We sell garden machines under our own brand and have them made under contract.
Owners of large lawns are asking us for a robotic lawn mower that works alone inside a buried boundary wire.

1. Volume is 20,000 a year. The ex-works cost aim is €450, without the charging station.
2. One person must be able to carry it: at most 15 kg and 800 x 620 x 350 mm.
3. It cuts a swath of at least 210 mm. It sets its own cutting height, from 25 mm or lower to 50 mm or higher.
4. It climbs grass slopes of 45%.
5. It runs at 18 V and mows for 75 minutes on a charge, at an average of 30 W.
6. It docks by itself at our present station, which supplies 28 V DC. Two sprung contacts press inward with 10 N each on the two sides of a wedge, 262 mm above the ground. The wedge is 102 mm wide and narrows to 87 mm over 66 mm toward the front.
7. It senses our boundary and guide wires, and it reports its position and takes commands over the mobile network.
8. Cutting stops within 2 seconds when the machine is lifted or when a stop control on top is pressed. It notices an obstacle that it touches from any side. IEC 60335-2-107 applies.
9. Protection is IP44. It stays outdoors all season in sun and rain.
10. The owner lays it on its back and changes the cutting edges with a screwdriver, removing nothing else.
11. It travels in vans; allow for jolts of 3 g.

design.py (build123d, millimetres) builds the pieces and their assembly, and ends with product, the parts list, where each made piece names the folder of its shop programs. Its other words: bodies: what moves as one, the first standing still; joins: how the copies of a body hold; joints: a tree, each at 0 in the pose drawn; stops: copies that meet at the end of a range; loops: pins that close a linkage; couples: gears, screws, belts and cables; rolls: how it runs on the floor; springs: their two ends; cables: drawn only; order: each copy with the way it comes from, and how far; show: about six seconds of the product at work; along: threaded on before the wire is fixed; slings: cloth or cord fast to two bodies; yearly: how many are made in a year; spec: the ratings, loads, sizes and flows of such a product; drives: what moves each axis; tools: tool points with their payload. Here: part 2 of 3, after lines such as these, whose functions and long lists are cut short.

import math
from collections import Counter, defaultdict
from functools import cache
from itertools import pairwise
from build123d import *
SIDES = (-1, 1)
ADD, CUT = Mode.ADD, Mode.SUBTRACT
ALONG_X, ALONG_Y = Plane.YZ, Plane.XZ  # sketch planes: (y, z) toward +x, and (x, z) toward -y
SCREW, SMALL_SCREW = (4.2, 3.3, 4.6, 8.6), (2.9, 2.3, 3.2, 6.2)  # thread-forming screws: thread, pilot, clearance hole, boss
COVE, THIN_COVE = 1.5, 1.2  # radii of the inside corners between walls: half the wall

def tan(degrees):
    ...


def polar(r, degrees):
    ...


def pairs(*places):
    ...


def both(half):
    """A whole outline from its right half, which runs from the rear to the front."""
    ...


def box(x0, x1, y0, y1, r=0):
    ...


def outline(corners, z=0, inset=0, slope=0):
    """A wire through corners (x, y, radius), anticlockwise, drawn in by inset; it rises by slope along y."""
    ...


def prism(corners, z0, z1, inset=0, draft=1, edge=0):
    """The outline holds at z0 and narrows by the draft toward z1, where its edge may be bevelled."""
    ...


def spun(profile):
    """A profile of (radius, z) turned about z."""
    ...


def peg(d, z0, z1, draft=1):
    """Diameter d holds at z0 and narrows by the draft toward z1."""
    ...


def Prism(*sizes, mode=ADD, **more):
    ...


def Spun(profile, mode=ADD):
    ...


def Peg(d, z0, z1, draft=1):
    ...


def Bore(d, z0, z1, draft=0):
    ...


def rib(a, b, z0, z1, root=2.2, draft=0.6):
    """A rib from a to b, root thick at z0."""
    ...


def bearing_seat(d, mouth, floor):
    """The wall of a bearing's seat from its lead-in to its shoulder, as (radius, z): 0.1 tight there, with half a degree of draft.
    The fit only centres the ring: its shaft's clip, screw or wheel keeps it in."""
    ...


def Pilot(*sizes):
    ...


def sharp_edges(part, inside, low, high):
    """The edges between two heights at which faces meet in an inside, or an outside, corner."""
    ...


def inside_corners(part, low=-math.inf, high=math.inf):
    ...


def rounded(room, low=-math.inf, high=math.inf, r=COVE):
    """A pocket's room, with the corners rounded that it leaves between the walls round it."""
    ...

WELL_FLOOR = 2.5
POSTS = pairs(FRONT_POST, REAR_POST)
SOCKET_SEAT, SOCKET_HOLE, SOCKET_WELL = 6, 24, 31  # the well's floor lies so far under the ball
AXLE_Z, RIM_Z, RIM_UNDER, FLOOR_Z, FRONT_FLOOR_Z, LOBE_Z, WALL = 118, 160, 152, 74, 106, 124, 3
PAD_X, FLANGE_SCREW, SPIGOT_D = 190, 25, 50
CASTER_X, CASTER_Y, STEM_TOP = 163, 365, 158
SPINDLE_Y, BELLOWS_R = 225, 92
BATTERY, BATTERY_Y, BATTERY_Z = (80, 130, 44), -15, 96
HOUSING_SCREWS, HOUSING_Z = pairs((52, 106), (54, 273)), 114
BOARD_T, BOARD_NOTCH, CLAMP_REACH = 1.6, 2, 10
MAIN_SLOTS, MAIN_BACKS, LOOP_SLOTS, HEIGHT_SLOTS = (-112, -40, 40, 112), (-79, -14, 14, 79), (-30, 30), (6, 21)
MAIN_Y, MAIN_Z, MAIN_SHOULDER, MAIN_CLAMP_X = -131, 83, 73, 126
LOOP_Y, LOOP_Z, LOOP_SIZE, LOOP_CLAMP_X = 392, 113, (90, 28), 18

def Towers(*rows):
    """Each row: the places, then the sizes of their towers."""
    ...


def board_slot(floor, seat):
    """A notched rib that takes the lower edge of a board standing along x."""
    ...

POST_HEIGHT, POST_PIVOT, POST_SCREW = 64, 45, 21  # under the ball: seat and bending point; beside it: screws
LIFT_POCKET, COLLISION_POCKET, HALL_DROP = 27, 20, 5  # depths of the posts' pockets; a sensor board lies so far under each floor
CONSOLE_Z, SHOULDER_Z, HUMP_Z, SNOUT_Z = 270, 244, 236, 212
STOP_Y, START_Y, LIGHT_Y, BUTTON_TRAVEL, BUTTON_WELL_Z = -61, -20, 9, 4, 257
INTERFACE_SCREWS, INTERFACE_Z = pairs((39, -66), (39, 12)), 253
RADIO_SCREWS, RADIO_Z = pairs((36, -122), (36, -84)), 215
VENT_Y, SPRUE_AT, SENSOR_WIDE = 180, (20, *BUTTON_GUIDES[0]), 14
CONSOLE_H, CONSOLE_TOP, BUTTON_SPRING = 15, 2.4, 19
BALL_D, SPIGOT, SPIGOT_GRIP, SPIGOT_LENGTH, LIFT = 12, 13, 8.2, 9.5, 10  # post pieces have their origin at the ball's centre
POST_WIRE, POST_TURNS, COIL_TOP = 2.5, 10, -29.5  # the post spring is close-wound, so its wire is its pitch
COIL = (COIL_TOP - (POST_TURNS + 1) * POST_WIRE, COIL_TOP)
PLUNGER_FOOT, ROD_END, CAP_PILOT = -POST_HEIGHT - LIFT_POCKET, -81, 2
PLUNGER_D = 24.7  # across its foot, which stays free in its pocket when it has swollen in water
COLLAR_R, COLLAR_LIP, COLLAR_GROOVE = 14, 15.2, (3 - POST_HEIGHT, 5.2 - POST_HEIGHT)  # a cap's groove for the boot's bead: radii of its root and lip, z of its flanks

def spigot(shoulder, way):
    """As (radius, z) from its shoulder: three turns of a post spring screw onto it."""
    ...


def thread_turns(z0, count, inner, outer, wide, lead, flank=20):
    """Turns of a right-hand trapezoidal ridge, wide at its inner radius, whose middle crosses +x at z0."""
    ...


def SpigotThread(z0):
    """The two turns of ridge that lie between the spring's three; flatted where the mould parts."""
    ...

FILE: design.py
@cache
def make_ball_stud():
    top = COIL[1]
    with BuildPart() as stud:
        Sphere(BALL_D / 2, rotation=(0, 0, 90))
        Spun([(0, 0), (3.8, 0), (3.8, -6), (6, -16), (6, top + 3.6), (10, top + 2.8), (10, top), *spigot(top, -1)])
        SpigotThread(top - 3 * POST_WIRE)
        Spun([(0, top - 10), (2, top - 10), (2, top - 1), (1.8, top - 1), (1.5, 2), (0, 2)], CUT)
    return stud.part


@cache
def make_magnet_rod():
    """Hangs through a rear post's spring, and swings its magnet away from the sensor when the post leans."""
    top, end = COIL[1], ROD_END
    with BuildPart() as rod:
        Spun([(0, top - 1), (1.6, top - 1), (1.95, top - 1.5), (1.95, top - 9), (1.5, top - 12), (1.5, end + 12), (3.8, end + 6), (3.8, end), (2.6, end), (2.55, end + 5), (1.8, end + 5), (0.6, end + 9.5), (0, end + 9.5)])
    return rod.part


@cache
def make_plunger():
    foot = PLUNGER_FOOT
    with BuildPart() as plunger:
        Spun([(6.1, foot), (PLUNGER_D / 2, foot), (PLUNGER_D / 2 - 0.05, foot + 3), (8.6, foot + 3), (8.3, COIL[0]), *spigot(COIL[0], 1), (0, COIL[0] + 6), (3.9, COIL[0] + 6), (4, COIL[0] - 2), (5.3, COIL[0] - 4), (5.55, foot + 3), (6.06, foot + 3)])
        SpigotThread(COIL[0] + POST_WIRE)
    return plunger.part


def PostFlange():
    """The flange, pilot and lipped boot collar that both post caps have."""
    seat, lip = -POST_HEIGHT, COLLAR_GROOVE[1]
    Prism(both([(5, -POST_SCREW - 5, 3), (20, -7, 16), (20, 7, 16), (5, POST_SCREW + 5, 3)]), seat, seat + 3)
    Spun([(11.6, seat + 2), (COLLAR_R, seat + 2), (COLLAR_R, lip), (COLLAR_LIP, lip + 0.1), (COLLAR_LIP, lip + 0.7), (COLLAR_R - 0.6, seat + 7), (11.9, seat + 7)])
    Spun([(10.5, seat + 1), (10.6, seat - CAP_PILOT), (12.5, seat - CAP_PILOT), (12.85, seat - 1.4), (12.85, seat + 1)])
    with Locations((0, POST_SCREW), (0, -POST_SCREW)):
        Bore(SMALL_SCREW[2], seat - 1, seat + 4)


@cache
def make_lift_cap():
    stop = PLUNGER_FOOT + 3 + LIFT
    with BuildPart() as cap:
        PostFlange()
        Peg(21.8, -POST_HEIGHT + 1, stop, 0.6)
        Bore(17.6, stop, COIL[0], 0.55)
    return cap.part


@cache
def make_collision_cap():
    with BuildPart() as cap:
        PostFlange()
        Spun([(0, -62), (9.5, -62), (9, COIL[0]), *spigot(COIL[0], 1)])
        SpigotThread(COIL[0] + POST_WIRE)
        Spun([(0, -65), (7.4, -65), (5.1, COIL[0]), (4.9, COIL[0] + 10), (0, COIL[0] + 10)], CUT)
    return cap.part


def folded(line, wall, bend=0):
    """A thin rubber wall along a line of (radius, z), its folds rounded (by bend, in the middle of the wall), turned about z."""
    points = [Vector(p) for p in line]
    ways = [(b - a).normalized() for a, b in pairwise(points)]
    shifts = [Vector(a.Y + b.Y, -a.X - b.X) * (wall / 2 / (1 + a.dot(b))) for a, b in zip([ways[0], *ways], [*ways, ways[-1]])]
    radius = lambda i, s: bend + s * math.copysign(wall / 2, ways[i - 1].cross(ways[i]).Z) if bend else 0.8
    corners = [(*tuple(p + d)[:2], radius(i, s) if 0 < i < len(line) - 1 else 0) for s in (1, -1) for i, (p, d) in list(enumerate(zip(points, [d * s for d in shifts])))[::s]]
    return Solid.revolve(Plane.XZ * Face(outline(corners)), 360, Axis.Z)


BOOT_WALL, BOOT_BEND, BOOT_BEAD, BOOT_VENT = 1, 1, (13.3, 17.2, 2), (1.3, -57.8)  # bead: inside and outside radius, height; breather holes: across, z
BOOT_LINE = [(16.5, -60), (16.5, -55.5), *((10.6 + 7.2 * (i % 2), -52.4 + 3.7 * i) for i in range(8)), (11.6, -21.2), (6.2, -20.2), (6.2, -16.5)]  # bead and upper cuff are 5% under size


@cache
def make_post_boot():
    """Thin, deep folds and two breather holes let a lift post rise freely; the bead snaps under the cap's lip."""
    (inside, outside, high), foot = BOOT_BEAD, COLLAR_GROOVE[0]
    with BuildPart() as boot:
        add(folded(BOOT_LINE, BOOT_WALL, BOOT_BEND))
        Spun([(inside, foot), (outside, foot), (outside, foot + high), (inside, foot + high)])
        with Locations(ALONG_Y * Pos(0, BOOT_VENT[1])):
            Bore(BOOT_VENT[0], -outside, outside)
    return boot.part


@cache
def make_body_socket():
    seat, under, r = -SOCKET_SEAT, -SOCKET_SEAT - WELL_FLOOR, SOCKET_HOLE / 2
    with BuildPart() as socket:
        Spun([(0, 8.6), (3.5, 8), (7, 5.2), (8.7, 0), (9, -3), (r + 0.6, -4.2), (r + 1.3, seat + 0.2), (r, seat), (r, under), (15, under - 0.2), (15, under - 3), (11, under - 3.2), (5.2, -4.6), (5.2, -2), (0, -2)])
        Sphere(BALL_D / 2 + 0.03, rotation=(0, 0, 90), mode=CUT)
    return socket.part


# ---------------------------------------------------------------- wheels; their pieces have z along the axle, measured from the mower's centre
TREAD_R, LUG_H, LUG_COUNT, WHEEL_IN, WHEEL_OUT = 113, 5, 18, 210, 240
DISH_R, TAB_R, HUB_END, COVER_T = 96.5, 78, 222.5, 2.5
SHAFT_D, SHAFT_FLATS, SHAFT_SHOULDER, SHAFT_THREAD, SHAFT_END = 15, 13, 220.5, 8, 237.4
HUB_START, HUB_SEAT, HUB_FLANGE, HUB_FLATS, HUB_BOSS = 206, 208.5, 32, 22, 18  # the steel hub: z of its flange's two faces; across its flange, hexagon and boss
MOTOR_D, GEARBOX_END, MOTOR_END, GEAR_RATIO, GEARBOX_SCREW_R = 42, 150, 82, 36, 17.5
CAP_R, CAP_HOOK_R = 33, 27


def dish(inset):
    """The outline of the wheel's dish, with its three tabs."""
    r, corners = DISH_R - inset, []
    for turn in (60, 180, 300):
        corners.append([polar(r, turn - 17 - inset / 2), polar(TAB_R - inset, turn - 8 - inset / 2), polar(TAB_R - inset, turn + 8 + inset / 2), polar(r, turn + 17 + inset / 2), polar(r, turn + 60)])
    edges = []
    for this, following in zip(corners, corners[1:] + corners[:1]):
        edges += [Edge.make_line(a, b) for a, b in pairwise(this[:4])] + [Edge.make_three_point_arc(this[3], this[4], following[0])]
    return Wire(edges)


def dished(inset, z0, z1, lean):
    return Solid.make_loft([Pos(0, 0, z0) * dish(inset), Pos(0, 0, z1) * dish(inset + lean)], ruled=True)


def hexagon(flats):
    return [(*polar(flats / math.sqrt(3), turn), 0) for turn in range(0, 360, 60)]


@cache
def make_wheel_hub():
    """The wheel nut clamps it onto the shaft's shoulder, steel on steel; wheel and cover lie between its flange and the washer."""
    with BuildPart() as hub:
        Peg(HUB_FLANGE, HUB_START, HUB_SEAT, 0)
        Prism(hexagon(HUB_FLATS), HUB_SEAT, HUB_END, draft=0)
        Spun([(0, HUB_END), (HUB_BOSS / 2, HUB_END), (HUB_BOSS / 2, HUB_END + COVER_T - 0.5), (HUB_BOSS / 2 - 0.5, HUB_END + COVER_T), (0, HUB_END + COVER_T)])
        Prism(hexagon(SHAFT_FLATS + 0.1), HUB_START, SHAFT_SHOULDER, draft=0, mode=CUT)
        Bore(SHAFT_THREAD + 0.4, HUB_START, HUB_END + COVER_T)
    return hub.part


@cache
def make_drive_wheel():
    middle, web = (WHEEL_IN + WHEEL_OUT) / 2, WHEEL_IN + 3.2
    with BuildPart() as wheel:
        Spun([(0, WHEEL_IN), (TREAD_R - 1.2, WHEEL_IN), (TREAD_R - 0.25, WHEEL_IN + 1), (TREAD_R, middle), (TREAD_R - 0.25, WHEEL_OUT - 1.5), (TREAD_R - 1.7, WHEEL_OUT), (0, WHEEL_OUT)])
        with BuildPart():  # each tab runs out to the tread as a low pad
            with PolarLocations(0, 3, 60):
                Prism([(*polar(r, turn), 0) for r, turn in ((70, -18), (DISH_R, -18), (120, -25), (135, 0), (120, 25), (DISH_R, 18), (70, 18))], WHEEL_OUT - 0.5, WHEEL_OUT + 0.8, draft=10)
            add(peg(2 * TREAD_R - 4, WHEEL_OUT - 0.5, WHEEL_OUT + 1, 10), mode=Mode.INTERSECT)
        add(rounded(dished(0, WHEEL_OUT + 1, web, 0.7), high=WHEEL_OUT), mode=CUT)
        for turn, end in ((0, WHEEL_OUT - 2), (180 / LUG_COUNT, WHEEL_IN + 1.2)):
            with PolarLocations(0, LUG_COUNT, turn + 10):
                Prism([(TREAD_R - 1.5, -2.3, 0), (TREAD_R + LUG_H, -1.6, 0), (TREAD_R + LUG_H, 1.6, 0), (TREAD_R - 1.5, 2.3, 0)], middle, end, draft=0.8)
        Peg(HUB_FLANGE - 1, web - 1, HUB_END, 1)
        Peg(HUB_FLANGE - 1, WHEEL_IN + 1, HUB_SEAT, 1)
        add([rib(polar(14, turn), polar(22, turn), web - 1, HUB_END, 2.4) for turn in range(30, 360, 60)])
        add([rib(polar(20, turn), polar(76, turn), web - 1, web + 3, 2.4) for turn in range(30, 360, 60)])
        Prism(hexagon(HUB_FLATS + 0.1), HUB_END, HUB_SEAT, draft=-0.55, mode=CUT)
        Prism(hexagon(HUB_FLATS + 1.6), HUB_SEAT, HUB_SEAT + 1, draft=45, mode=CUT)
        with BuildPart(mode=CUT) as core:  # the tyre is cored from the inner side, between ribs
            Peg(2 * TREAD_R - 5.4, WHEEL_IN - 1, WHEEL_OUT - 3, 0.6)
            add(dished(-2.8, WHEEL_IN - 2, WHEEL_OUT, -0.6), mode=CUT)
            add([rib(polar(70, turn), polar(TREAD_R, turn), WHEEL_OUT, WHEEL_IN + 3, 2) for turn in range(0, 360, 30)], mode=CUT)
            fillet(sharp_edges(core.part, False, middle - 5, WHEEL_OUT), THIN_COVE)
    return wheel.part


def cover_form(drop):
    """The wheel cover's face, a shallow cone with six pockets between its spokes, as a solid that lies under it."""
    face, rim = HUB_END + COVER_T - drop, WHEEL_OUT - 0.8 - drop
    pocket = prism([(43, -1.4, 0), (66, -15, 0), (74, 0, 0), (66, 15, 0), (43, 1.4, 0)], face - 3.5, WHEEL_OUT + 1, inset=-drop / 2, draft=-35)
    with BuildPart() as form:
        Spun([(0, 200), (100, 200), (100, rim), (88, rim), (35, face), (0, face)])
        with PolarLocations(0, 6, 30):
            add(rounded(pocket, high=WHEEL_OUT, r=THIN_COVE), mode=CUT)
    return form.part


@cache
def make_wheel_cover():
    with BuildPart() as cover:
        add(cover_form(0))
        add(dished(0.9, 215, 245, 0), mode=Mode.INTERSECT)
        add(rounded(cover_form(COVER_T), WHEEL_IN, WHEEL_OUT - 1 - COVER_T, THIN_COVE), mode=CUT)
        Bore(HUB_BOSS + 0.3, 215, 230)
        with PolarLocations(CAP_HOOK_R, 2):
            Prism(box(-2.2, 1.1, -6.2, 6.2), 215, 230, draft=0, mode=CUT)
    return cover.part


@cache
def make_hub_cap():
    seat = HUB_END + COVER_T
    lobe = lambda z0, z1, inset: prism([(16, -18, 0), (45, -6.6, 3), (45, 6.6, 3), (16, 18, 0)], z0, z1, inset, draft=18)
    # the barbs' backs slope, so that a screwdriver prises the cap off with about 40 N
    barb = [(-0.5, HUB_END - 3), (0.5, HUB_END - 3), (1.7, HUB_END - 1.1), (1.7, HUB_END - 0.7), (1, HUB_END), (1, seat), (1.75, seat), (1.9, WHEEL_OUT), (-0.75, WHEEL_OUT)]
    hook = Pos(CAP_HOOK_R, 0) * ALONG_Y * prism([(r, z, 0) for r, z in barb], -7, 7, draft=0) & prism(box(0, 40, -6.2, 6.2), WHEEL_OUT, HUB_END - 4, draft=0.8)
    with BuildPart() as cap:
        Spun([(0, seat), (CAP_R, seat), (CAP_R - 0.15, seat + 5), (24, WHEEL_OUT - 1), (21, WHEEL_OUT), (0, WHEEL_OUT + 0.6)])
        with PolarLocations(0, 3):
            add(lobe(seat, WHEEL_OUT - 1.6, 0))
        with BuildPart(mode=CUT):
            Spun([(0, seat - 1), (CAP_R - 2.2, seat - 1), (CAP_R - 2.4, seat + 4.3), (22.6, WHEEL_OUT - 2.9), (0, WHEEL_OUT - 1.9)])
            with PolarLocations(0, 3):
                add(lobe(seat - 1, WHEEL_OUT - 3.8, 2))
            with PolarLocations(0, 2):
                add(hook, mode=CUT)
        Spun([(34, seat - 1), (50, seat - 1), (50, seat + 4.4), (34, seat)], CUT)
        with PolarLocations(0, 2):
            add(hook & peg(80, HUB_END - 4, seat, 0))
    return cap.part


@cache
def make_motor_flange():
    plate, seat = PAD_X + 3.5, PAD_X + 14.5
    with BuildPart() as flange:
        Prism(box(-33, 33, -33, 33, 8), PAD_X, PAD_X + 12)
        Prism(box(-33, 33, -33, 33, 8), PAD_X + 13, plate, inset=2.6, mode=CUT)
        add([rib(polar(12, turn), polar(31.5, turn), plate - 1, PAD_X + 11) for turn in range(0, 360, 90)])
        fillet(inside_corners(flange.part, high=PAD_X + 10), THIN_COVE)
        Peg(29.2, plate - 1, seat, 0.6)
        Spun([(MOTOR_D / 2 + 0.1, PAD_X + 1), (MOTOR_D / 2 + 0.25, PAD_X - 8), (SPIGOT_D / 2 - 0.9, PAD_X - 8), (SPIGOT_D / 2 - 0.25, PAD_X - 7), (SPIGOT_D / 2 - 0.1, PAD_X + 1)])
        Spun([(25.9, PAD_X - 1), (28.6, PAD_X - 1), (28.6, PAD_X + 1.5), (25.9, PAD_X + 1.5)], CUT)  # for a 52 x 2 O-ring
        Spun([(0, PAD_X - 1), (10.6, PAD_X - 1), (10.6, plate), *bearing_seat(24, seat, plate)[::-1], (0, seat)], CUT)  # 6802 bearing and lip seal
        with GridLocations(2 * FLANGE_SCREW, 2 * FLANGE_SCREW, 2, 2):
            Bore(SCREW[2], PAD_X - 1, plate + 1)
        with PolarLocations(GEARBOX_SCREW_R, 4, 45):
            Bore(3.4, PAD_X - 1, plate + 1)
            Bore(5.6, PAD_X - 1, PAD_X + 0.75)  # for a 3 x 1 O-ring round each screw
    return flange.part


@cache
def make_wheel_gearbox():
    with BuildPart() as case:
        Spun([(5, GEARBOX_END), (MOTOR_D / 2, GEARBOX_END), (MOTOR_D / 2, PAD_X - 0.5), (MOTOR_D / 2 - 0.5, PAD_X), (SHAFT_D / 2 + 0.03, PAD_X), (SHAFT_D / 2 + 0.03, PAD_X - 12), (16, PAD_X - 12), (16, GEARBOX_END + 4), (5, GEARBOX_END + 4)])
        with PolarLocations(GEARBOX_SCREW_R, 4, 45):
            Bore(3, PAD_X, PAD_X - 9)
    return case.part


@cache
def make_wheel_shaft():
    with BuildPart() as shaft:
        Spun([(3, GEARBOX_END + 4.1), (15.5, GEARBOX_END + 4.1), (15.5, PAD_X - 12.1), (SHAFT_D / 2, PAD_X - 12.1), (SHAFT_D / 2, SHAFT_SHOULDER - 1), (SHAFT_FLATS / 2, SHAFT_SHOULDER), (SHAFT_THREAD / 2, SHAFT_SHOULDER),
              (SHAFT_THREAD / 2, SHAFT_END - 0.6), (SHAFT_THREAD / 2 - 0.6, SHAFT_END), (0, SHAFT_END), (0, GEARBOX_END + 14), (3, GEARBOX_END + 14)])
        add(peg(SHAFT_D + 2, HUB_START - 0.5, SHAFT_SHOULDER, 0) - prism(hexagon(SHAFT_FLATS), HUB_START - 1, HUB_END, draft=0), mode=CUT)
    return shaft.part


def motor_can(d, z0, z1, shaft, bore):
    """Case, windings and end bearings of a brushless motor, as one solid"""
    r = shaft / 2 + 0.03
    return spun([(r, z0), (d / 2 - 1, z0), (d / 2, z0 + 1), (d / 2, z1 - 1), (d / 2 - 1, z1), (r, z1), (r, z1 - 9), (bore / 2, z1 - 9), (bore / 2, z0 + 9), (r, z0 + 9)])


@cache
def make_wheel_motor():
    with BuildPart() as motor:
        add(motor_can(MOTOR_D, MOTOR_END, GEARBOX_END, 5, 21))
    return motor.part


@cache
def make_wheel_rotor():
    with BuildPart() as rotor:
        Peg(5, MOTOR_END + 1, GEARBOX_END + 13, 0)
        Peg(20, MOTOR_END + 9.1, GEARBOX_END - 9.1, 0)
    return rotor.part


# ---------------------------------------------------------------- casters
CASTER_R, CASTER_HALF, TRAIL, ROD_D, ROD_BEND = 50, 20, 30, 8, 10
ROD_REACH, ROD_ARM_Z = CASTER_HALF + ROD_BEND, LOBE_Z - ROD_BEND  # a bend is the shoulder for each pair of bearings
ROD_PATH = [(0, 0, STEM_TOP + 5), (0, 0, ROD_ARM_Z), (ROD_REACH, 0, ROD_ARM_Z), (ROD_REACH, -TRAIL, CASTER_R), (-CASTER_HALF - 5, -TRAIL, CASTER_R)]


@cache
def make_caster_rod():
    with BuildPart() as rod:
        with BuildLine():
            FilletPolyline(*ROD_PATH, radius=ROD_BEND)
        with BuildSketch(Plane.XY.offset(ROD_PATH[0][2])):
            Circle(ROD_D / 2)
        sweep()
        chamfer([e for f in rod.faces().filter_by(GeomType.PLANE) for e in f.edges()], 0.5)
    return rod.part


@cache
def make_caster_half():
    """Two of these, turned face to face and welded by ultrasound, are a wheel; the ridge that melts is left off"""
    with BuildPart() as half:
        with BuildSketch(Plane.XZ):
            add(Face(outline([(9.4, 0, 0), (13.6, 0, 0), (14, 16, 1), (39, 14.4, 3), (45.6, 10.5, 3), (46.6, 0, 0), (CASTER_R, 0, 0), (48.8, 12.6, 6), (40, 17.6, 6), (15, 19.2, 0), (14, CASTER_HALF, 0),
                              *((r, z, 0) for r, z in bearing_seat(22, CASTER_HALF, CASTER_HALF - 7)), (9.6, CASTER_HALF - 7, 0)])))
        revolve(axis=Axis.Z)
        with PolarLocations(0, 18, 10):
            Prism(box(48.4, 54, -1.2, 1.2), 2, 20, draft=-1.5, mode=CUT)
        with PolarLocations(30, 2, 45):
            Peg(3.6, 0, 16, -0.6)
            Peg(3, 1, -3)
        with PolarLocations(30, 2, 135):
            Peg(6.4, 0, 16, -0.6)
            Bore(3.1, 0, 15, 0.6)
    return half.part


# ---------------------------------------------------------------- height unit
CUT_HEIGHT, CUT_RANGE = 40, (20, 60)
BASE_TOP, BRIDGE_Z = HOUSING_Z + WALL, 207
SCREW_Y, LEAD, THREAD_D, THREAD_ROOT = SPINDLE_Y - 70, 3, 14, 10.6
MODULE, PINION_TEETH, IDLER_TEETH, GEAR_TEETH, GEAR_Z, GEAR_FACE = 1, 24, 40, 30, BASE_TOP + 1, 6
IDLER_Y = SCREW_Y - MODULE * (IDLER_TEETH + GEAR_TEETH) / 2
PINION_X = -MODULE * (IDLER_TEETH + PINION_TEETH) / 2
GEAR_COVER_Z, GEAR_COVER_SCREWS = 128, [(26, 107), (-52, 127)]
BRIDGE_SCREWS = pairs((40, 157))
RAIL_Y, RAIL_X = 176, (36, 45)
HEIGHT_BOARD_Y, HEIGHT_BOARD_X, HEIGHT_BOARD_Z, HEIGHT_SHOULDER, HEIGHT_CLAMP_X = 141, 17, 120, 30, 50
TENON = box(RAIL_X[1] - 3, RAIL_X[1], RAIL_Y - 4, RAIL_Y + 4)
SCREW_FOOT = HOUSING_Z - 3.5  # the screw stands by itself in a journal as long as it is wide


def Mortises(mouth, end, play):
    """For the rails' tenons, which enter at mouth."""
    for s in SIDES:
        corners = [(s * x, y, 0) for x, y, _ in TENON][::s]
        Prism(corners, mouth, end, inset=-play / 2, draft=0, mode=CUT)
        Prism(corners, mouth, mouth + math.copysign(0.6, end - mouth), inset=-0.4, draft=45, mode=CUT)


@cache
def make_height_housing():
    plan = both([(59, 97, 6), (61, 280, 7)])
    wall = box(-49.4, 49.4, 150, SPINDLE_Y + 49.4)[:2] + [(49.4, SPINDLE_Y + 49.4, 49), (-49.4, SPINDLE_Y + 49.4, 49)]
    with BuildPart() as cheeks:
        Prism(wall, BASE_TOP - 1, BRIDGE_Z, draft=0.55)
        Prism([(x, y - 9 * (y < 200), r) for x, y, r in wall], BASE_TOP - 2, BRIDGE_Z + 1, inset=3.6, draft=-0.55, mode=CUT)
        add(ALONG_X * prism([(184, 220, 0), (184, 206, 0), (222, 146, 20), (290, 146, 0), (290, 220, 0)], -60, 60, draft=0), mode=CUT)
    with BuildPart() as housing:
        Prism(plan, HOUSING_Z, BASE_TOP, draft=0)
        add(cheeks.part)
        fillet(inside_corners(housing.part, high=BASE_TOP + 1), COVE)
        with Locations(*pairs((RAIL_X[1] - 2, RAIL_Y))):  # flat seats for the rails
            Prism(box(-2.3, 2.3, -6, 6), BASE_TOP, BASE_TOP + 2, draft=-1, mode=CUT)
        with Locations((0, SPINDLE_Y)):
            Bore(82, HOUSING_Z - 1, BASE_TOP + 1)
        with Locations(*HOUSING_SCREWS):
            Bore(SCREW[2], HOUSING_Z - 1, BASE_TOP + 0.5)
        Towers((BRIDGE_SCREWS, BRIDGE_Z, BASE_TOP), (GEAR_COVER_SCREWS, GEAR_COVER_Z, BASE_TOP, SMALL_SCREW, 10),
               ([(HEIGHT_CLAMP_X, HEIGHT_BOARD_Y - CLAMP_REACH)], HEIGHT_BOARD_Z + HEIGHT_SHOULDER, BASE_TOP, SMALL_SCREW, 9))
        with Locations(*((HEIGHT_BOARD_X + x, HEIGHT_BOARD_Y) for x in HEIGHT_SLOTS)):
            add(board_slot(BASE_TOP, HEIGHT_BOARD_Z))
        with Locations((0, IDLER_Y), (0, SCREW_Y)):
            Peg(12, BASE_TOP - 1, GEAR_Z - 0.1)
        with Locations((0, IDLER_Y)):
            Peg(9, HOUSING_Z + 1, HOUSING_Z - 2)
            Spun([(0, GEAR_Z), (2.9, GEAR_Z), (2.55, GEAR_Z - 0.5), (2.55, HOUSING_Z), (0, HOUSING_Z)], CUT)  # the idler's pin is shut in between this hole and the gear cover's
        with Locations((0, SCREW_Y)):
            Peg(12, HOUSING_Z + 1, SCREW_FOOT)
            Spun([(0, GEAR_Z), (4.1, GEAR_Z), (3.6, GEAR_Z - 0.5), (3.6, SCREW_FOOT), (0, SCREW_FOOT)], CUT)
        Mortises(BASE_TOP, HOUSING_Z - 1, -0.04)
    return housing.part


@cache
def make_gear_cover():
    with BuildPart() as cover:
        Prism([(-46, 112, 8), (-20, 103, 10), (31, 102, 4), (31, 112, 4), (6, 130, 8), (-24, 135, 10), (-58, 133, 4), (-58, 121, 4)], GEAR_COVER_Z, GEAR_COVER_Z + 2.5, draft=0)
        with Locations((0, IDLER_Y)):
            Peg(10, GEAR_COVER_Z + 1, GEAR_Z + GEAR_FACE + 0.3)
            Peg(10, GEAR_COVER_Z + 1, GEAR_COVER_Z + 7)
            Bore(5.25, GEAR_Z, GEAR_COVER_Z + 4.3, 0.6)
        with Locations(*GEAR_COVER_SCREWS):
            Bore(SMALL_SCREW[2], GEAR_COVER_Z - 1, GEAR_COVER_Z + 3)
        with Locations((PINION_X, IDLER_Y)):
            Bore(7.2, GEAR_COVER_Z - 1, GEAR_COVER_Z + 3)
            with PolarLocations(8.5, 2, 90):
                Bore(3.4, GEAR_COVER_Z - 1, GEAR_COVER_Z + 3)
    return cover.part


@cache
def make_bridge():
    plan = box(-53, 53, 146, 185, 5)
    with BuildPart() as bridge:
        Prism(plan, BRIDGE_Z, BRIDGE_Z + 10)
        Prism(plan, BRIDGE_Z + 11, BRIDGE_Z + WALL, inset=2.4, mode=CUT)
        add([rib((x, 147), (x, 184), BRIDGE_Z + 2, BRIDGE_Z + 9) for x in (-30, -12, 12, 30)] + [rib((-52, 167), (52, 167), BRIDGE_Z + 2, BRIDGE_Z + 9)])
        fillet(inside_corners(bridge.part, high=BRIDGE_Z + 8), THIN_COVE)
        with Locations((0, SCREW_Y)):
            Peg(15, BRIDGE_Z + 2, BRIDGE_Z + 6)
            Spun([(0, BRIDGE_Z), (5.1, BRIDGE_Z), (4.6, BRIDGE_Z + 0.8), (4.6, BRIDGE_Z + 7), (0, BRIDGE_Z + 7)], CUT)
        with Locations(*BRIDGE_SCREWS):
            Bore(SCREW[2], BRIDGE_Z - 1, BRIDGE_Z + 4)
        Mortises(BRIDGE_Z, BRIDGE_Z + 4, 0.1)
    return bridge.part


@cache
def make_guide_rail():
    """The right one as it stands; z along the rail."""
    shape = [(RAIL_Y + s * y, z, 0) for s in (1, -1) for y, z in ((3.6, HOUSING_Z), (4, HOUSING_Z + 0.6), (4, BASE_TOP), (5.6, BASE_TOP), (5.6, BRIDGE_Z), (4, BRIDGE_Z), (4, BRIDGE_Z + 2), (3.2, BRIDGE_Z + WALL))[::s]]
    cheek = [(2.2, BASE_TOP), (5.6, BASE_TOP), (5.6, BRIDGE_Z), (3.2, BRIDGE_Z), (2.2, BRIDGE_Z - 2)]  # the groove flares at its mouth
    with BuildPart() as rail:
        add(ALONG_X * prism(shape, RAIL_X[1], RAIL_X[1] - 3, draft=0))
        for s in SIDES:
            add(ALONG_X * prism([(RAIL_Y + s * y, z, 0) for y, z in cheek][::s], RAIL_X[1] - 3, RAIL_X[0], draft=0.6))
    return rail.part


def gear(teeth, bore):
    """Involute teeth of 20 degrees with 0.15 of backlash, the first on +x; a cored web."""
    pitch = MODULE * teeth / 2
    base, tip, root = pitch * math.cos(math.radians(20)), pitch + MODULE, pitch - 1.25 * MODULE
    involute = lambda r: math.tan(a := math.acos(min(base / r, 1))) - a
    half = lambda r: math.degrees((math.pi * MODULE / 4 - 0.04) / pitch + involute(pitch) - involute(r))
    edges, step = [], 360 / teeth
    for turn in (i * step for i in range(teeth)):
        flanks = [[polar(r, turn + s * half(r)) for r in (root, pitch, tip)] for s in SIDES]
        edges += [Edge.make_three_point_arc(*flanks[0]), Edge.make_line(flanks[0][2], flanks[1][2]), Edge.make_three_point_arc(*flanks[1][::-1]), Edge.make_line(flanks[1][0], polar(root, turn + step - half(root)))]
    with BuildPart() as wheel:
        extrude(Face(Wire(edges)), GEAR_FACE, dir=(0, 0, 1))
        Spun([(bore / 2 + 2.2, GEAR_FACE), (bore / 2 + 2.4, 2.6), (root - 2.6, 2.6), (root - 2.4, GEAR_FACE)], CUT)
    return wheel.part


def dee(d, flat, z0, z1):
    return peg(d, z0, z1, 0) & prism(box(-d, d, -d, flat), z0, z1, draft=0)


@cache
def make_pinion():
    with BuildPart() as pinion:
        add(gear(PINION_TEETH, 4))
        add(dee(3.94, 1.47, -1, 7), mode=CUT)
    return pinion.part


@cache
def make_idler():
    with BuildPart() as idler:
        add(gear(IDLER_TEETH, 5))
        Bore(5.2, -1, 7)
    return idler.part


@cache
def make_screw_gear():
    with BuildPart() as wheel:
        add(gear(GEAR_TEETH, 8))
        add(dee(7.94, 2.97, -1, 7), mode=CUT)
    return wheel.part


THREAD_Z, THREAD_TURNS, THREAD_FLAT, SCREW_WEB = 132, 23, 5, 160  # the thread is flatted where its mould parts; its two cores end at the web


@cache
def make_height_screw():
    top, r = GEAR_Z + GEAR_FACE, THREAD_ROOT / 2
    slab = prism(box(-THREAD_FLAT - 0.02, THREAD_FLAT + 0.02, -9, 9), 100, 220, draft=0)
    ridge = (thread_turns(THREAD_Z, 1, r - 0.2, THREAD_D / 2, 2.15, LEAD)[0] & slab).solids()
    with BuildPart() as screw:
        Spun([(0, SCREW_FOOT), (3, SCREW_FOOT), (3.5, SCREW_FOOT + 0.5), (3.5, GEAR_Z), (4, GEAR_Z + 0.3), (4, top), (r, top + 0.1), (r, BRIDGE_Z - 0.3), (4.5, BRIDGE_Z - 0.2), (4.5, BRIDGE_Z + 4.6), (3.7, BRIDGE_Z + 5.6), (0, BRIDGE_Z + 5.6)])
        Prism(box(-5, 5, 3, 6), SCREW_FOOT - 1, top, draft=0, mode=CUT)
        add([Pos(0, 0, i * LEAD) * s for i in range(THREAD_TURNS) for s in ridge])
        Prism(box(-THREAD_FLAT, THREAD_FLAT, -9, 9), 100, 220, draft=0, mode=Mode.INTERSECT)
        Bore(5.6, BRIDGE_Z + 6, SCREW_WEB + 1.5, 0.6)
        Bore(3.8, SCREW_FOOT - 1, SCREW_WEB - 1.5, 0.6)
    return screw.part


# ---------------------------------------------------------------- cutting unit; its origin is on the spindle at the height of the blades
CUP_FLOOR, CUP_R, DECK_Z, SLIDER_TOP = 34, 40, BASE_TOP - CUT_RANGE[0], BRIDGE_Z - CUT_RANGE[1]
SLIDER_Y, SLIDER_HALF, NUT_Z, NUT_SCREW_X, NUT_MAGNET_X = RAIL_Y - SPINDLE_Y, 2, 132, 15.5, 25
TONGUE_PLAY = 0.6  # between the rails, over both tips; it takes up what housing and cup scatter
TONGUE_X, TONGUE_HALF = (33.5, RAIL_X[1] - 3 - TONGUE_PLAY / 2), (2.18, 2.1)  # root and tip of the tongues that run in the rails with 0.2 of play at their flanks; they taper toward their tips, and not along the travel
CUTTER_D, CUTTER_LENGTH, CUTTER_SCREW_R, CUTTER_FLAT, SET_SCREW_Z = 55, 62, 15, 3.5, 26
GUARD_SCREW_R, GUARD_TOP, GUARD_DROP = 31.5, CUP_FLOOR - 1.1, 9  # the guard squeezes the bellows' lip from 1.4 to 1.1; its arms are cranked down under the folds
BELLOWS_FOLDS = [(48.5, 44), (56, 33.5), (64, 49), (72, 39.5), (80, 55.5), (87.5, 46)]  # radius, z
PIVOT_R, BLADE, BLADE_EYE, DISC_R, HUB_SCREW_R, SKID_SCREW_R = 92, (35, 18, 0.6), 7, 101, 17, 24
SKID_TOP, SKID_T = -6, 2
SKID_Z = SKID_TOP - SKID_T

def tongue_room(s):
    """What lies beyond a tongue's root, which leans by the slider's draft."""
    return ALONG_Y * prism([(s * x, z, 0) for x, z in ((TONGUE_X[0], DECK_Z), (120, DECK_Z), (120, SLIDER_TOP), (TONGUE_X[0] + 0.6, SLIDER_TOP))][::s], -SLIDER_Y - 6, -SLIDER_Y + 6, draft=0)


@cache
def make_motor_cup():
    floor, back = CUP_FLOOR + WALL, SLIDER_Y
    with BuildPart() as cup:
        Peg(2 * CUP_R, DECK_Z, CUP_FLOOR)
        Peg(2 * CUP_R, DECK_Z, DECK_Z + 13)
        Prism(box(-29, 29, back, -20), DECK_Z, DECK_Z + WALL)
        Prism(box(-RAIL_X[0], RAIL_X[0], back - SLIDER_HALF, back + SLIDER_HALF), DECK_Z, SLIDER_TOP, draft=0.5)
        fillet(inside_corners(cup.part, DECK_Z + WALL - 0.1, DECK_Z + WALL + 0.1), COVE)
        for s in SIDES:
            tongue = [(s * x, back + side * half, 0) for side in SIDES for x, half in list(zip(TONGUE_X, TONGUE_HALF))[::-side]][::s]
            add(prism(tongue, DECK_Z, SLIDER_TOP, draft=0) & tongue_room(s))
            add(rib((s * 26.5, back), (s * 26.5, -28), DECK_Z + 1, SLIDER_TOP, 3) & ALONG_X * prism([(back - 1, 90, 0), (-28.5, 90, 0), (-28.5, DECK_Z + 12, 0), (back + 4, SLIDER_TOP - 3, 0), (back - 1, SLIDER_TOP - 3, 0)], -40, 40, draft=0))
        add(rounded(spun([(0, floor), (CUP_R - 4, floor), (CUP_R - 2.6, DECK_Z + 14), (0, DECK_Z + 14)]), high=DECK_Z), mode=CUT)
        Spun([(20.4, CUP_FLOOR + 1), (20.5, CUP_FLOOR - 1), (25.7, CUP_FLOOR - 1), (25.8, CUP_FLOOR + 1)])  # pilot for the guard
        Spun([(21.9, floor - 1.5), (24.6, floor - 1.5), (24.6, floor + 1), (21.9, floor + 1)], CUT)  # for a 44 x 2 O-ring
        with Locations(*(ALONG_Y * Pos(x, NUT_Z, -back) for x, in pairs((NUT_SCREW_X,)))):
            Bore(3.1, -3, 3)
        with PolarLocations(GUARD_SCREW_R, 4, 45):
            Peg(SMALL_SCREW[3], floor - 1, CUP_FLOOR + 12)
            Pilot(CUP_FLOOR, 1, 10, SMALL_SCREW)
        with PolarLocations(CUTTER_SCREW_R, 4):
            Bore(4.5, CUP_FLOOR - 1, floor + 1)
        Bore(18.1, CUP_FLOOR - 1, floor + 1)
    return cup.part


NUT_FACE, NUT_AXIS = SLIDER_Y - SLIDER_HALF + 0.25, SCREW_Y - SPINDLE_Y  # y of the slider's back at the nut, and of the screw


def saddle():
    """The half nut's body before the screw's room is cut out of it; its open ends lean, because the mould's halves shut on each other there."""
    back = NUT_AXIS - THREAD_D / 2 - WALL
    plan = both([(4.5, back, 0), (11, NUT_AXIS - 3.5, 0), (11, NUT_FACE, 0)])
    block = lambda wide, high, draft: ALONG_Y * Pos(0, NUT_Z) * prism(box(-wide, wide, -high, high), -NUT_FACE, -back, draft=draft)
    return block(10.6, 12, 0.6) & block(14, 11, 3.5) & prism(plan, NUT_Z - 12, NUT_Z + 12, draft=0)


@cache
def make_half_nut():
    """A saddle round the back of the height screw, which the carriage's overhang draws into the thread. It carries the magnet that the height board reads."""
    face, axis = NUT_FACE, NUT_AXIS
    first = THREAD_Z - CUT_HEIGHT + LEAD / 2 + LEAD * math.floor((NUT_Z - 13 - THREAD_Z + CUT_HEIGHT) / LEAD)
    with BuildPart() as teeth:
        add([Pos(0, axis) * t for t in thread_turns(first - LEAD / 2, 9, THREAD_ROOT / 2, THREAD_D / 2 + 0.25, 2.3, LEAD)])
    with BuildPart() as nut:
        add(saddle())
        with Locations(ALONG_Y * Pos(0, NUT_Z)):
            Prism(box(-NUT_SCREW_X - 4.5, NUT_MAGNET_X + 6, -9, 9, 3), -face, -face + 2.8)
            with Locations(*pairs((NUT_SCREW_X, 0))):
                Peg(SMALL_SCREW[3], -face + 1, -face + 12)
                Pilot(-face, 1, 10, SMALL_SCREW)
            with Locations((NUT_MAGNET_X, 0)):
                tip = SPINDLE_Y - HEIGHT_BOARD_Y - 4
                Peg(8.4, tip, -face + 1, -0.6)
                Bore(5.2, tip, tip - 3, 0.7)
                Bore(4.6, -face - 1, tip - 5.5, 0.6)
        Prism(both([(7.4, axis - 2, 0), (7.7, face + 1, 0)]), NUT_Z - 12, NUT_Z + 12, draft=0, mode=CUT)
        with Locations((0, axis)):
            Bore(THREAD_ROOT + 0.5, NUT_Z - 12, NUT_Z + 12)
        for turn in teeth.solids():
            add(turn, mode=CUT)
    return nut.part


@cache
def make_cutting_motor():
    floor = CUP_FLOOR + WALL
    with BuildPart() as motor:
        add(motor_can(CUTTER_D, floor, floor + CUTTER_LENGTH, 8, 28))
        Peg(18, floor + 1, CUP_FLOOR, 0)
        Peg(20, floor + CUTTER_LENGTH - 1, floor + CUTTER_LENGTH + 5, 12)
        Bore(8.1, CUP_FLOOR - 1, floor + CUTTER_LENGTH + 6)
        with PolarLocations(CUTTER_SCREW_R, 4):
            Bore(4, floor, floor + 7)
    return motor.part


@cache
def make_cutting_rotor():
    floor = CUP_FLOOR + WALL
    with BuildPart() as rotor:
        Spun([(0, 17.6), (3.49, 17.6), (3.99, 18.1), (3.99, floor + CUTTER_LENGTH + 9), (0, floor + CUTTER_LENGTH + 9)])
        Prism(box(CUTTER_FLAT, 5, -4, 4), SET_SCREW_Z - 2.5, SET_SCREW_Z + 5, draft=0, mode=CUT)  # the flat's lower end keeps the hub on
        Peg(27, floor + 9.1, floor + CUTTER_LENGTH - 9.1, 0)
    return rotor.part


@cache
def make_bellows():
    """Moulded at the middle height. Its folds lie side by side: level at the highest cut, 13 tall in the 22 between guard and floor; 95 long over the 65 that they span at the lowest."""
    cuff, top, lip = BELLOWS_R + 0.65, FRONT_FLOOR_Z - CUT_HEIGHT, CUP_FLOOR - 0.7
    with BuildPart() as bellows:
        add(folded([(35.5, lip), (42, lip), *BELLOWS_FOLDS, (cuff, top - 12), (cuff, top - 0.5)], 1.4, 1.6))
    return bellows.part


@cache
def make_guard():
    top, arm = GUARD_TOP, GUARD_TOP - GUARD_DROP
    with BuildPart() as guard:
        Spun([(0, top), (42, top), (49, arm), (52, arm), (52, arm - WALL), (47.5, arm - WALL), (40.5, top - WALL), (0, top - WALL)])
        fillet(inside_corners(guard.part), COVE)
        with PolarLocations(0, 4):
            Prism([(49, -10, 0), (98, -5, 3), (98, 5, 3), (49, 10, 0)], arm, arm - WALL, draft=0)
            add([rib((49.5, s * 7), (95, s * 2.6), arm - 1, arm - 9, 2) for s in SIDES])
        Peg(70.4, top - 1, CUP_FLOOR, 0)
        Bore(52, top - 4, CUP_FLOOR + 1)
        with PolarLocations(GUARD_SCREW_R, 4, 45):
            Bore(SMALL_SCREW[2], top - 4, CUP_FLOOR + 1)
    return guard.part


HUB_PROFILE = [(5, -3.8), (5, 15), (7, 15), (7, 18), (8, 18), (8, 22), (22, 22), (22, 30), (8, 30), (8, 33)]  # radius, z: seat of two 6000 bearings, the disc's pilot, flange, boss
HUB_BORE, HUB_TAP, HUB_DRILLED, HUB_EDGE = 15, 11, (14.5, 18), 0.4  # reamed and tapped depths; to the drills' points; chamfers
SET_SCREW_R = 11.5  # the set screw's thread begins here, under a counterbore


def drill_point(d, z, tip):
    return [(d / 2, z), (d / 2, tip - math.copysign(d / 2 * tan(31), tip - z)), (0, tip)]


@cache
def make_cutter_hub():
    low, high = HUB_PROFILE[0][1], HUB_PROFILE[-1][1]
    with BuildPart() as hub:
        Spun([(0, low), (5 - HUB_EDGE, low), (5, low + HUB_EDGE), *HUB_PROFILE[1:-1], (8, high - HUB_EDGE), (8 - HUB_EDGE, high), (0, high)])
        Spun([(0, high), (4 + HUB_EDGE, high), (4, high - HUB_EDGE), (4, high - HUB_BORE), *drill_point(7.8, high - HUB_BORE, high - HUB_DRILLED[1])], CUT)
        Spun([(0, low), (3, low), (3, low + HUB_TAP), *drill_point(5, low + HUB_TAP, low + HUB_DRILLED[0])], CUT)
        with PolarLocations(HUB_SCREW_R, 3, 60):
            Bore(4, 21, 31)
        with Locations(ALONG_X * Pos(0, SET_SCREW_Z)):
            Spun([(0, 23), *drill_point(4.5, 23, SET_SCREW_R)], CUT)
            Bore(4, 0, 14)
    return hub.part


DISC_UNDER, INSERT = 1, (6.4, 7, 9)  # a blade's insert: across, long, across its head


@cache
def make_cutting_disc():
    with BuildPart() as disc:
        Spun([(8.05, 19), (25, 19), (36, 5.2), (62, DISC_UNDER), (DISC_R, DISC_UNDER), (DISC_R - 0.2, 7), (DISC_R - 2.1, 7), (DISC_R - 2.3, 4), (62.3, 4), (37.6, 8), (26.4, 22), (8.05, 22)])
        fillet(inside_corners(disc.part), COVE)
        with PolarLocations(PIVOT_R, 3):
            Prism([(-6.2, -6.2, 6), (7.6, -6.2, 0), (7.6, 6.2, 0), (-6.2, 6.2, 6)], 3, DISC_UNDER + INSERT[1])
            Bore(INSERT[0], 0, DISC_UNDER + INSERT[1] + 1)
        with PolarLocations(HUB_SCREW_R, 3, 60):
            Bore(4.5, 18, 23)
    return disc.part


BLADE_HOLE, BLADE_BEVEL = 6.3, 18
BLADE_OUTLINE = box(-BLADE_EYE, BLADE[0] - BLADE_EYE, -BLADE[1] / 2, BLADE[1] / 2, 0.5)


@cache
def make_blade():
    length, wide, thick = BLADE
    edge = thick / tan(BLADE_BEVEL)
    with BuildPart() as blade:
        Prism(BLADE_OUTLINE, 0, thick, draft=0)
        for s in SIDES:
            add(ALONG_X * prism([(s * y, z, 0) for y, z in ((wide / 2 + edge, -thick), (wide / 2 + edge, 2 * thick), (wide / 2 - 2 * edge, 2 * thick))][::s], -length, length, draft=0), mode=CUT)
        Bore(BLADE_HOLE, -1, 1)
    return blade.part


THREAD_BLANK, BLADE_SLOT = 3.55, (1.2, -1.4)
BLADE_SCREW = [(0, 7.5), (1.5, 7.5), (2, 7), (2, 1.7), (THREAD_BLANK / 2, 1.7), (THREAD_BLANK / 2, DISC_UNDER), (3, DISC_UNDER), (3, -0.3), (5.5, -0.3), (5.5, -1.3), (4.5, -2.7), (0, -2.7)]  # M4, with a shoulder for the blade


@cache
def make_blade_screw():
    with BuildPart() as screw:
        Spun(BLADE_SCREW)
        Prism(box(-7, 7, -BLADE_SLOT[0] / 2, BLADE_SLOT[0] / 2), -3, BLADE_SLOT[1], draft=0, mode=CUT)
    return screw.part


@cache
def make_skid_housing():
    under = SKID_TOP
    with BuildPart() as housing:
        Peg(2 * SKID_SCREW_R + 10, under, under + WALL, 0)
        Peg(32, under + 1, 15)
        with PolarLocations(SKID_SCREW_R, 3):
            Peg(SMALL_SCREW[3], under + 1, under + 12)
            add(rib((15 - SKID_SCREW_R, 0), (-2, 0), under + 1, under + 10, 1.8))
            Pilot(under, 1, 10.5, SMALL_SCREW)
        with PolarLocations(SKID_SCREW_R, 3, 60):
            Peg(3.8, under + 1, SKID_Z + 0.1, 0)  # pips that locate the plate
        Spun([(0, under), *bearing_seat(26, under, 4), (11.4, 4), (11.5, 7), *bearing_seat(26, 15, 7)[::-1], (0, 15)], CUT)  # two 6000 bearings
    return housing.part


SKID_R, SKID_HOLES = 104, [(0, 0, 37)] + [(*polar(r, turn + i * 120), d) for i in range(3) for r, turn, d in ((PIVOT_R, 0, 14), (SKID_SCREW_R, 0, 3.2), (SKID_SCREW_R, 60, 4))]


@cache
def make_skid_plate():
    with BuildPart() as plate:
        with BuildSketch():
            Circle(SKID_R)
            for x, y, d in SKID_HOLES:
                with Locations((x, y)):
                    Circle(d / 2, mode=CUT)
        extrude(amount=SKID_T)
    return plate.part


@cache
def make_skid_cap():
    top, rim = SKID_TOP, SKID_SCREW_R + 5.5
    with BuildPart() as cap:
        Spun([(0, top - 6.4), (10, top - 6.4), (18, SKID_Z - 2.6), (rim - 0.9, SKID_Z - 2.6), (rim - 0.05, SKID_Z - 1.6), (rim, SKID_Z), (18.3, SKID_Z), (18.3, top), (16.6, top), (16.6, top - 1.15),
              (14.4, top - 1.15), (14.4, top - 0.1), (13.2, top - 0.1), (9, top - 3.8), (0, top - 3.8)])
        with PolarLocations(SKID_SCREW_R, 3):
            Bore(SMALL_SCREW[2], SKID_Z - 4, SKID_Z + 0.5)
    return cap.part


@cache
def make_height_motor():
    face = GEAR_COVER_Z + 2.5
    with BuildPart() as motor:
        Spun([(2.03, GEAR_COVER_Z), (3.5, GEAR_COVER_Z), (3.5, face), (12.5, face), (12.5, face + 21), (12.2, face + 21), (12.2, face + 50), (4, face + 50), (4, face + 52), (0, face + 52), (0, face + 10), (2.03, face + 10)])
        with PolarLocations(8.5, 2, 90):
            Bore(3, face, face + 6)
    return motor.part


@cache
def make_height_motor_shaft():
    with BuildPart() as shaft:
        Peg(4, GEAR_Z + GEAR_FACE, GEAR_COVER_Z + 12.4, 0)
        add(dee(4.03, 1.515, GEAR_Z, GEAR_Z + GEAR_FACE))
    return shaft.part


# ---------------------------------------------------------------- circuit boards; the parts stand on z = BOARD_T
def notches(slots):
    """Corners of the notches in a board's lower edge, which straddle its ribs."""
    return [(x + dx, y, 0.5 * (y > 0)) for x in slots for dx, y in ((-1.5, 0), (-1.5, BOARD_NOTCH), (1.5, BOARD_NOTCH), (1.5, 0))]


MAIN_OUTLINE = notches(MAIN_SLOTS) + both([(135, 0, 1), (135, MAIN_SHOULDER, 1), (110, MAIN_SHOULDER, 1), (110, 104, 1)])
MAIN_SOCKETS = {"charger": (90, 93), "loop": (68, 93), "switch": (44, 93), "ribbon": (0, 94), "height": (-68, 93), "battery": (28, 77), "left wheel": (58, 77), "right wheel": (-58, 77), "cutter": (-90, 77)}
INTERFACE_OUTLINE, INTERFACE_HOLES = box(-44, 44, -17, 71, 3), [(x, -y) for x, y in INTERFACE_SCREWS]
INTERFACE_SOCKETS = {"ribbon": (12, 51), "radio": (-26, 50), "left lift": (-30, 14), "right lift": (30, 14), "left collision": (-30, 32), "right collision": (30, 32), "nose": (-18, -4)}
RADIO_OUTLINE, RADIO_HOLES, RADIO_SOCKET = box(-42, 42, 78, 132, 3), [(x, -y) for x, y in RADIO_SCREWS], (-19, 87)
AERIAL_SOCKET, AERIAL, AERIAL_AT = (28.5, 121), (20, 70, 0.3), (45, 95, HUMP_Z - WALL)  # the modem's aerial sticks under the lid, away from all copper
LOOP_OUTLINE, LOOP_SOCKET = notches(LOOP_SLOTS) + both([(LOOP_SIZE[0] / 2, 0, 1), (LOOP_SIZE[0] / 2, LOOP_SIZE[1], 1)]), (0, 22)
HEIGHT_OUTLINE = [(0, 0, 1), *notches(HEIGHT_SLOTS), (39, 0, 1), (39, HEIGHT_SHOULDER, 1), (26, HEIGHT_SHOULDER, 1), (26, 80, 1), (0, 80, 1)]
HEIGHT_SOCKETS = {"main": (20, 43), "motor": (20, 62)}
SENSOR_OUTLINE, SENSOR_HOLES, SENSOR_SOCKET = box(-6, POST_SCREW + 6, -SENSOR_WIDE / 2, SENSOR_WIDE / 2, 2), [(POST_SCREW, 0)], (12, 0)


def bare_board(corners, holes=()):
    with BuildPart() as board:
        extrude(Face(outline(corners)), BOARD_T, dir=(0, 0, 1))
        for hole in holes:
            with Locations(hole):
                Bore(SMALL_SCREW[2], -1, 3)
    return board.part


@cache
def make_main_board():
    return bare_board(MAIN_OUTLINE)


@cache
def make_interface_board():
    return bare_board(INTERFACE_OUTLINE, INTERFACE_HOLES)


@cache
def make_communication_board():
    return bare_board(RADIO_OUTLINE, RADIO_HOLES)


@cache
def make_loop_board():
    return bare_board(LOOP_OUTLINE)


@cache
def make_height_board():
    return bare_board(HEIGHT_OUTLINE)


@cache
def make_sensor_board():
    return bare_board(SENSOR_OUTLINE, SENSOR_HOLES)


# ---------------------------------------------------------------- springs, pad and bought parts
LIFT_SPRING, PUSH_SPRING = (1.2, 24.6, LIFT_POCKET - 3 - CAP_PILOT), (0.8, 15, BUTTON_SPRING)  # wire, outside, fitted length
POST_COIL_R = (SPIGOT + POST_WIRE) / 2 - 0.01  # it is wound under size, to grip its spigots
PAD = (40, 110, 4)  # squeezed to 3
PAD_OUTLINE = box(-PAD[0] / 2, PAD[0] / 2, -PAD[1] / 2, PAD[1] / 2, 5)


@cache
def make_ring(bore, outside, length):
    with BuildPart() as ring:
        Cylinder(outside / 2, length, align=(Align.CENTER, Align.CENTER, Align.MIN))
        if bore:
            Bore(bore, 0, length)
    return ring.part


def coil(wire, outside, length):
    return make_ring(outside - 2 * wire, outside, length)


def make_lift_spring():
    return coil(*LIFT_SPRING)


def make_button_spring():
    return coil(*PUSH_SPRING)


@cache
def make_post_spring():
    """Close-wound with 25 N of initial tension: the four keep the body centred against 23 N, and a slope of 45% asks 14."""
    with BuildPart() as spring:
        with BuildLine():
            Helix(POST_WIRE, POST_TURNS * POST_WIRE, POST_COIL_R, center=(0, 0, POST_WIRE / 2))
        with BuildSketch(Plane.XZ), Locations((POST_COIL_R, POST_WIRE / 2)):
            Circle(POST_WIRE / 2 + 0.02)
            Rectangle(2 * POST_WIRE, POST_WIRE - 0.01, mode=Mode.INTERSECT)
        sweep(is_frenet=True)
    return spring.part


@cache
def make_battery_pad():
    with BuildPart() as pad:
        Prism(PAD_OUTLINE, 0, PAD[2], draft=0)
    return pad.part


@cache
def make_aerial():
    with BuildPart() as aerial:
        Prism(box(-AERIAL[0] / 2, AERIAL[0] / 2, -AERIAL[1] / 2, AERIAL[1] / 2, 2), 0, -AERIAL[2], draft=0)
    return aerial.part


@cache
def make_battery():
    with BuildPart() as pack:
        Prism(box(-BATTERY[0] / 2, BATTERY[0] / 2, -BATTERY[1] / 2, BATTERY[1] / 2, 9), 0, BATTERY[2], draft=0, edge=2)
    return pack.part


HEADS = {"TAPPING 4.2": (8, 3.5, 5.2, 3.4), "TAPPING 2.9": (5.5, 2.4, 3.6, 2.4), "ISO7380 M4": (7.6, 2.2, 3.6, 2.5), "ISO7380 M6": (10.5, 3.3, 5.4, 4), "ISO4762 M3": (5.5, 3, 5, 2.5)}  # across, high, crown, recess


@cache
def make_screw(size):
    kind, length = size.split("x")
    (across, high, crown, recess), d, length = HEADS[kind], float(kind.split()[1].strip("M")), float(length)
    point, tip = (0.1 * d, 0.8 * d) if "TAPPING" in kind else (0.39 * d, 0.12 * d)
    rim = high * {"TAPPING": 0.58, "ISO7380": 0.3, "ISO4762": 0.9}[kind.split()[0]]
    with BuildPart() as screw:
        Spun([(0, -length), (point, -length), (d / 2, tip - length), (d / 2, 0), (across / 2, 0), (across / 2, rim), (crown / 2, high), (0, high)])
        Prism(hexagon(recess), high, high * 0.45, draft=0, mode=CUT)
    return screw.part


@cache
def make_thin_nut(d, flats):
    with BuildPart() as nut:
        Spun([(d / 2, 0), (flats / 2, 0), (flats * 0.58, 1), (flats * 0.58, d / 2 - 1), (flats / 2, d / 2), (d / 2, d / 2)])
        Prism(hexagon(flats), 0, d / 2, draft=0, mode=Mode.INTERSECT)
    return nut.part


@cache
def make_lock_nut():
    with BuildPart() as nut:
        Spun([(4, 0), (6.5, 0), (7.5, 0.8), (7.5, 6), (6.5, 6.8), (4, 6.8)])
        Prism(hexagon(13), 0, 6.8, draft=0, mode=Mode.INTERSECT)
        Spun([(4, 6), (6.1, 6), (6.1, 8.3), (5.2, 9.2), (4, 9.2)])
    return nut.part


@cache
def make_set_screw():
    with BuildPart() as screw:
        Spun([(0, -8), (1.55, -8), (2, -7.5), (2, 0), (0, 0)])
        Prism(hexagon(2), 0, -3.1, draft=0, mode=CUT)
    return screw.part


BEARINGS = {"608": (8, 12.5, 22, 7), "6000": (10, 15.1, 26, 8), "6802": (15, 17.9, 24, 5)}  # bore, over the inner ring, outside, width


def make_inner_ring(name):
    bore, shoulder, _, width = BEARINGS[name]
    return make_ring(bore, shoulder, width)


def make_outer_ring(name):
    _, shoulder, outside, width = BEARINGS[name]
    return make_ring(shoulder + 0.1, outside, width)


@cache
def make_o_ring(bore, cord):
    with BuildPart() as ring:
        Torus((bore + cord) / 2, cord / 2)
    return ring.part


@cache
def make_lip_seal():
    with BuildPart() as seal:
        Spun([(7.45, 1), (8.8, 1), (9.2, 3.6), (10.6, 3.6), (10.8, 0), (12.1, 0), (12.1, 5), (7.9, 5), (7.45, 2.4)])
    return seal.part


@cache
def make_push_on_washer():
    with BuildPart() as washer:
        Spun([(ROD_D / 2, 0.9), (5.4, 0), (6.2, 0), (7.6, 0.4), (7.6, 0.7), (6.1, 0.3), (5.5, 0.3), (ROD_D / 2, 1.3)])
    return washer.part


@cache
def make_bellows_tie():
    r = BELLOWS_R + 1.2
    with BuildPart() as tie:
        add(make_ring(2 * r, 2 * r + 2.6, 4.8))
        Prism(box(-4, 4, -r - 6, -r - 0.8, 1), -1.2, 6, draft=0)
    return tie.part


PLUG_Z, PLUG_REACH, SOCKET_TAIL = 27, 30, 11  # where the leads leave the angled plug and its socket


@cache
def make_charging_socket():
    """A sealed M12 panel socket, with an O-ring under its flange."""
    with BuildPart() as socket:
        Prism(hexagon(19), 0, 3.5, draft=0)
        Spun([(0, -SOCKET_TAIL), (5.4, -SOCKET_TAIL), (6, 0.6 - SOCKET_TAIL), (6, 13), (5.5, 13.5), (4.2, 13.5), (4.2, 5), (0, 5)])
        Spun([(6.3, 0), (8.3, 0), (8.3, 1.15), (6.3, 1.15)], CUT)
    return socket.part


@cache
def make_charging_plug():
    with BuildPart() as plug:
        Spun([(6, 5), (7, 5), (7.5, 5.5), (7.5, 17), (6.5, 18), (6.5, PLUG_Z + 4), (4.5, PLUG_Z + 6), (0, PLUG_Z + 6), (0, 5.5), (4, 5.5), (4, 13.5), (6, 13.5)])
        add(ALONG_Y * Pos(0, PLUG_Z) * spun([(0, 0), (5.5, 0), (5.5, 16), (3.6, PLUG_REACH), (0, PLUG_REACH)]))
    return plug.part


CORD_OFFSET, CORD_TAB = 10, 2.4  # a P-clip: from its screw to its lead; both its tabs together


@cache
def make_cord_clamp():
    with BuildPart() as clamp:
        Prism(box(-CORD_OFFSET, 4, -4, 4), 0, -CORD_TAB, draft=0)
        with Locations(ALONG_Y * Pos(-CORD_OFFSET, -CORD_TAB / 2)):
            Peg(7, -4, 4, 0)
            Bore(4.5, -5, 5)
        Bore(SMALL_SCREW[2], -3, 1)
    return clamp.part


SWITCH_LIP = 0.7  # the splash cover's lip, squeezed from 0.9 under the bezel


@cache
def make_switch_cover():
    with BuildPart() as cover:
        Prism(box(-11.5, 11.5, -8.5, 8.5, 1), -0.9, 6.6, draft=0, edge=0.6)
        Prism(box(-10.5, 10.5, -7.5, 7.5), 0, 5.8, draft=0, mode=CUT)
        Prism(box(-9.5, 9.5, -6.35, 6.35), -1, 1, draft=0, mode=CUT)
    return cover.part


@cache
def make_main_switch():
    with BuildPart() as switch:
        Prism(box(-9.5, 9.5, -6.35, 6.35), 0, -11, draft=0)
        Prism(box(-10.5, 10.5, -7.5, 7.5), 0, 2, draft=0)
        add(ALONG_Y * prism([(-8.3, 2, 0), (8.3, 2, 0), (8.3, 5.1, 0), (0, 3.1, 0), (-8.3, 3.1, 0)], -5, 5, draft=0))
        with Locations(*pairs((3.5, 0))):
            Prism(box(-0.4, 0.4, -2.4, 2.4), -11, -17.1, draft=0)
    return switch.part


@cache
def make_insert():
    """Its end lies flush with the disc's underside and takes the blade screw's shoulder; its head bears on top of the disc."""
    d, length, head = INSERT
    with BuildPart() as insert:
        Spun([(2, 0), (d / 2, 0), (d / 2, length), (head / 2, length), (head / 2, length + 1), (2, length + 1)])
    return insert.part


# ---------------------------------------------------------------- places
UP, DOWN, RIGHT, LEFT, AHEAD, BACK = (0, 0, 1), (0, 0, -1), (1, 0, 0), (-1, 0, 0), (0, 1, 0), (0, -1, 0)
FLIP = Rot(180, 0, 0)
WHEEL_TURN = 26
AXLES = [Plane((0, 0, AXLE_Z), x_dir=AHEAD, z_dir=way).location for way in (LEFT, RIGHT)]
WHEELS = [Plane((0, 0, AXLE_Z), x_dir=(0, *polar(1, 180 - WHEEL_TURN)), z_dir=way).location for way in (LEFT, RIGHT)]
STEMS = [Pos(x, y) for x, y in pairs((CASTER_X, CASTER_Y))]
CASTERS = [stem * Plane((0, -TRAIL, CASTER_R), x_dir=AHEAD, z_dir=RIGHT).location for stem in STEMS]
SPINDLE = Pos(0, SPINDLE_Y, CUT_HEIGHT)
PIVOTS = [SPINDLE * place for place in PolarLocations(PIVOT_R, 3)]
PINION = Pos(PINION_X, IDLER_Y) * Rot(0, 0, 180 / PINION_TEETH)
BALLS = [Pos(post) for post in POSTS]
BUTTONS = [Pos(0, y, CONSOLE_Z) for y in (STOP_Y, START_Y)]
MAIN_BOARD = Plane((0, MAIN_Y - BOARD_T / 2, MAIN_Z), x_dir=LEFT, z_dir=AHEAD).location
LOOP_BOARD = Plane((0, LOOP_Y + BOARD_T / 2, LOOP_Z), x_dir=RIGHT, z_dir=BACK).location
HEIGHT_BOARD = Plane((HEIGHT_BOARD_X, HEIGHT_BOARD_Y + BOARD_T / 2, HEIGHT_BOARD_Z), x_dir=RIGHT, z_dir=BACK).location
INTERFACE_BOARD, RADIO_BOARD = Pos(0, 0, INTERFACE_Z) * FLIP, Pos(0, 0, RADIO_Z) * FLIP
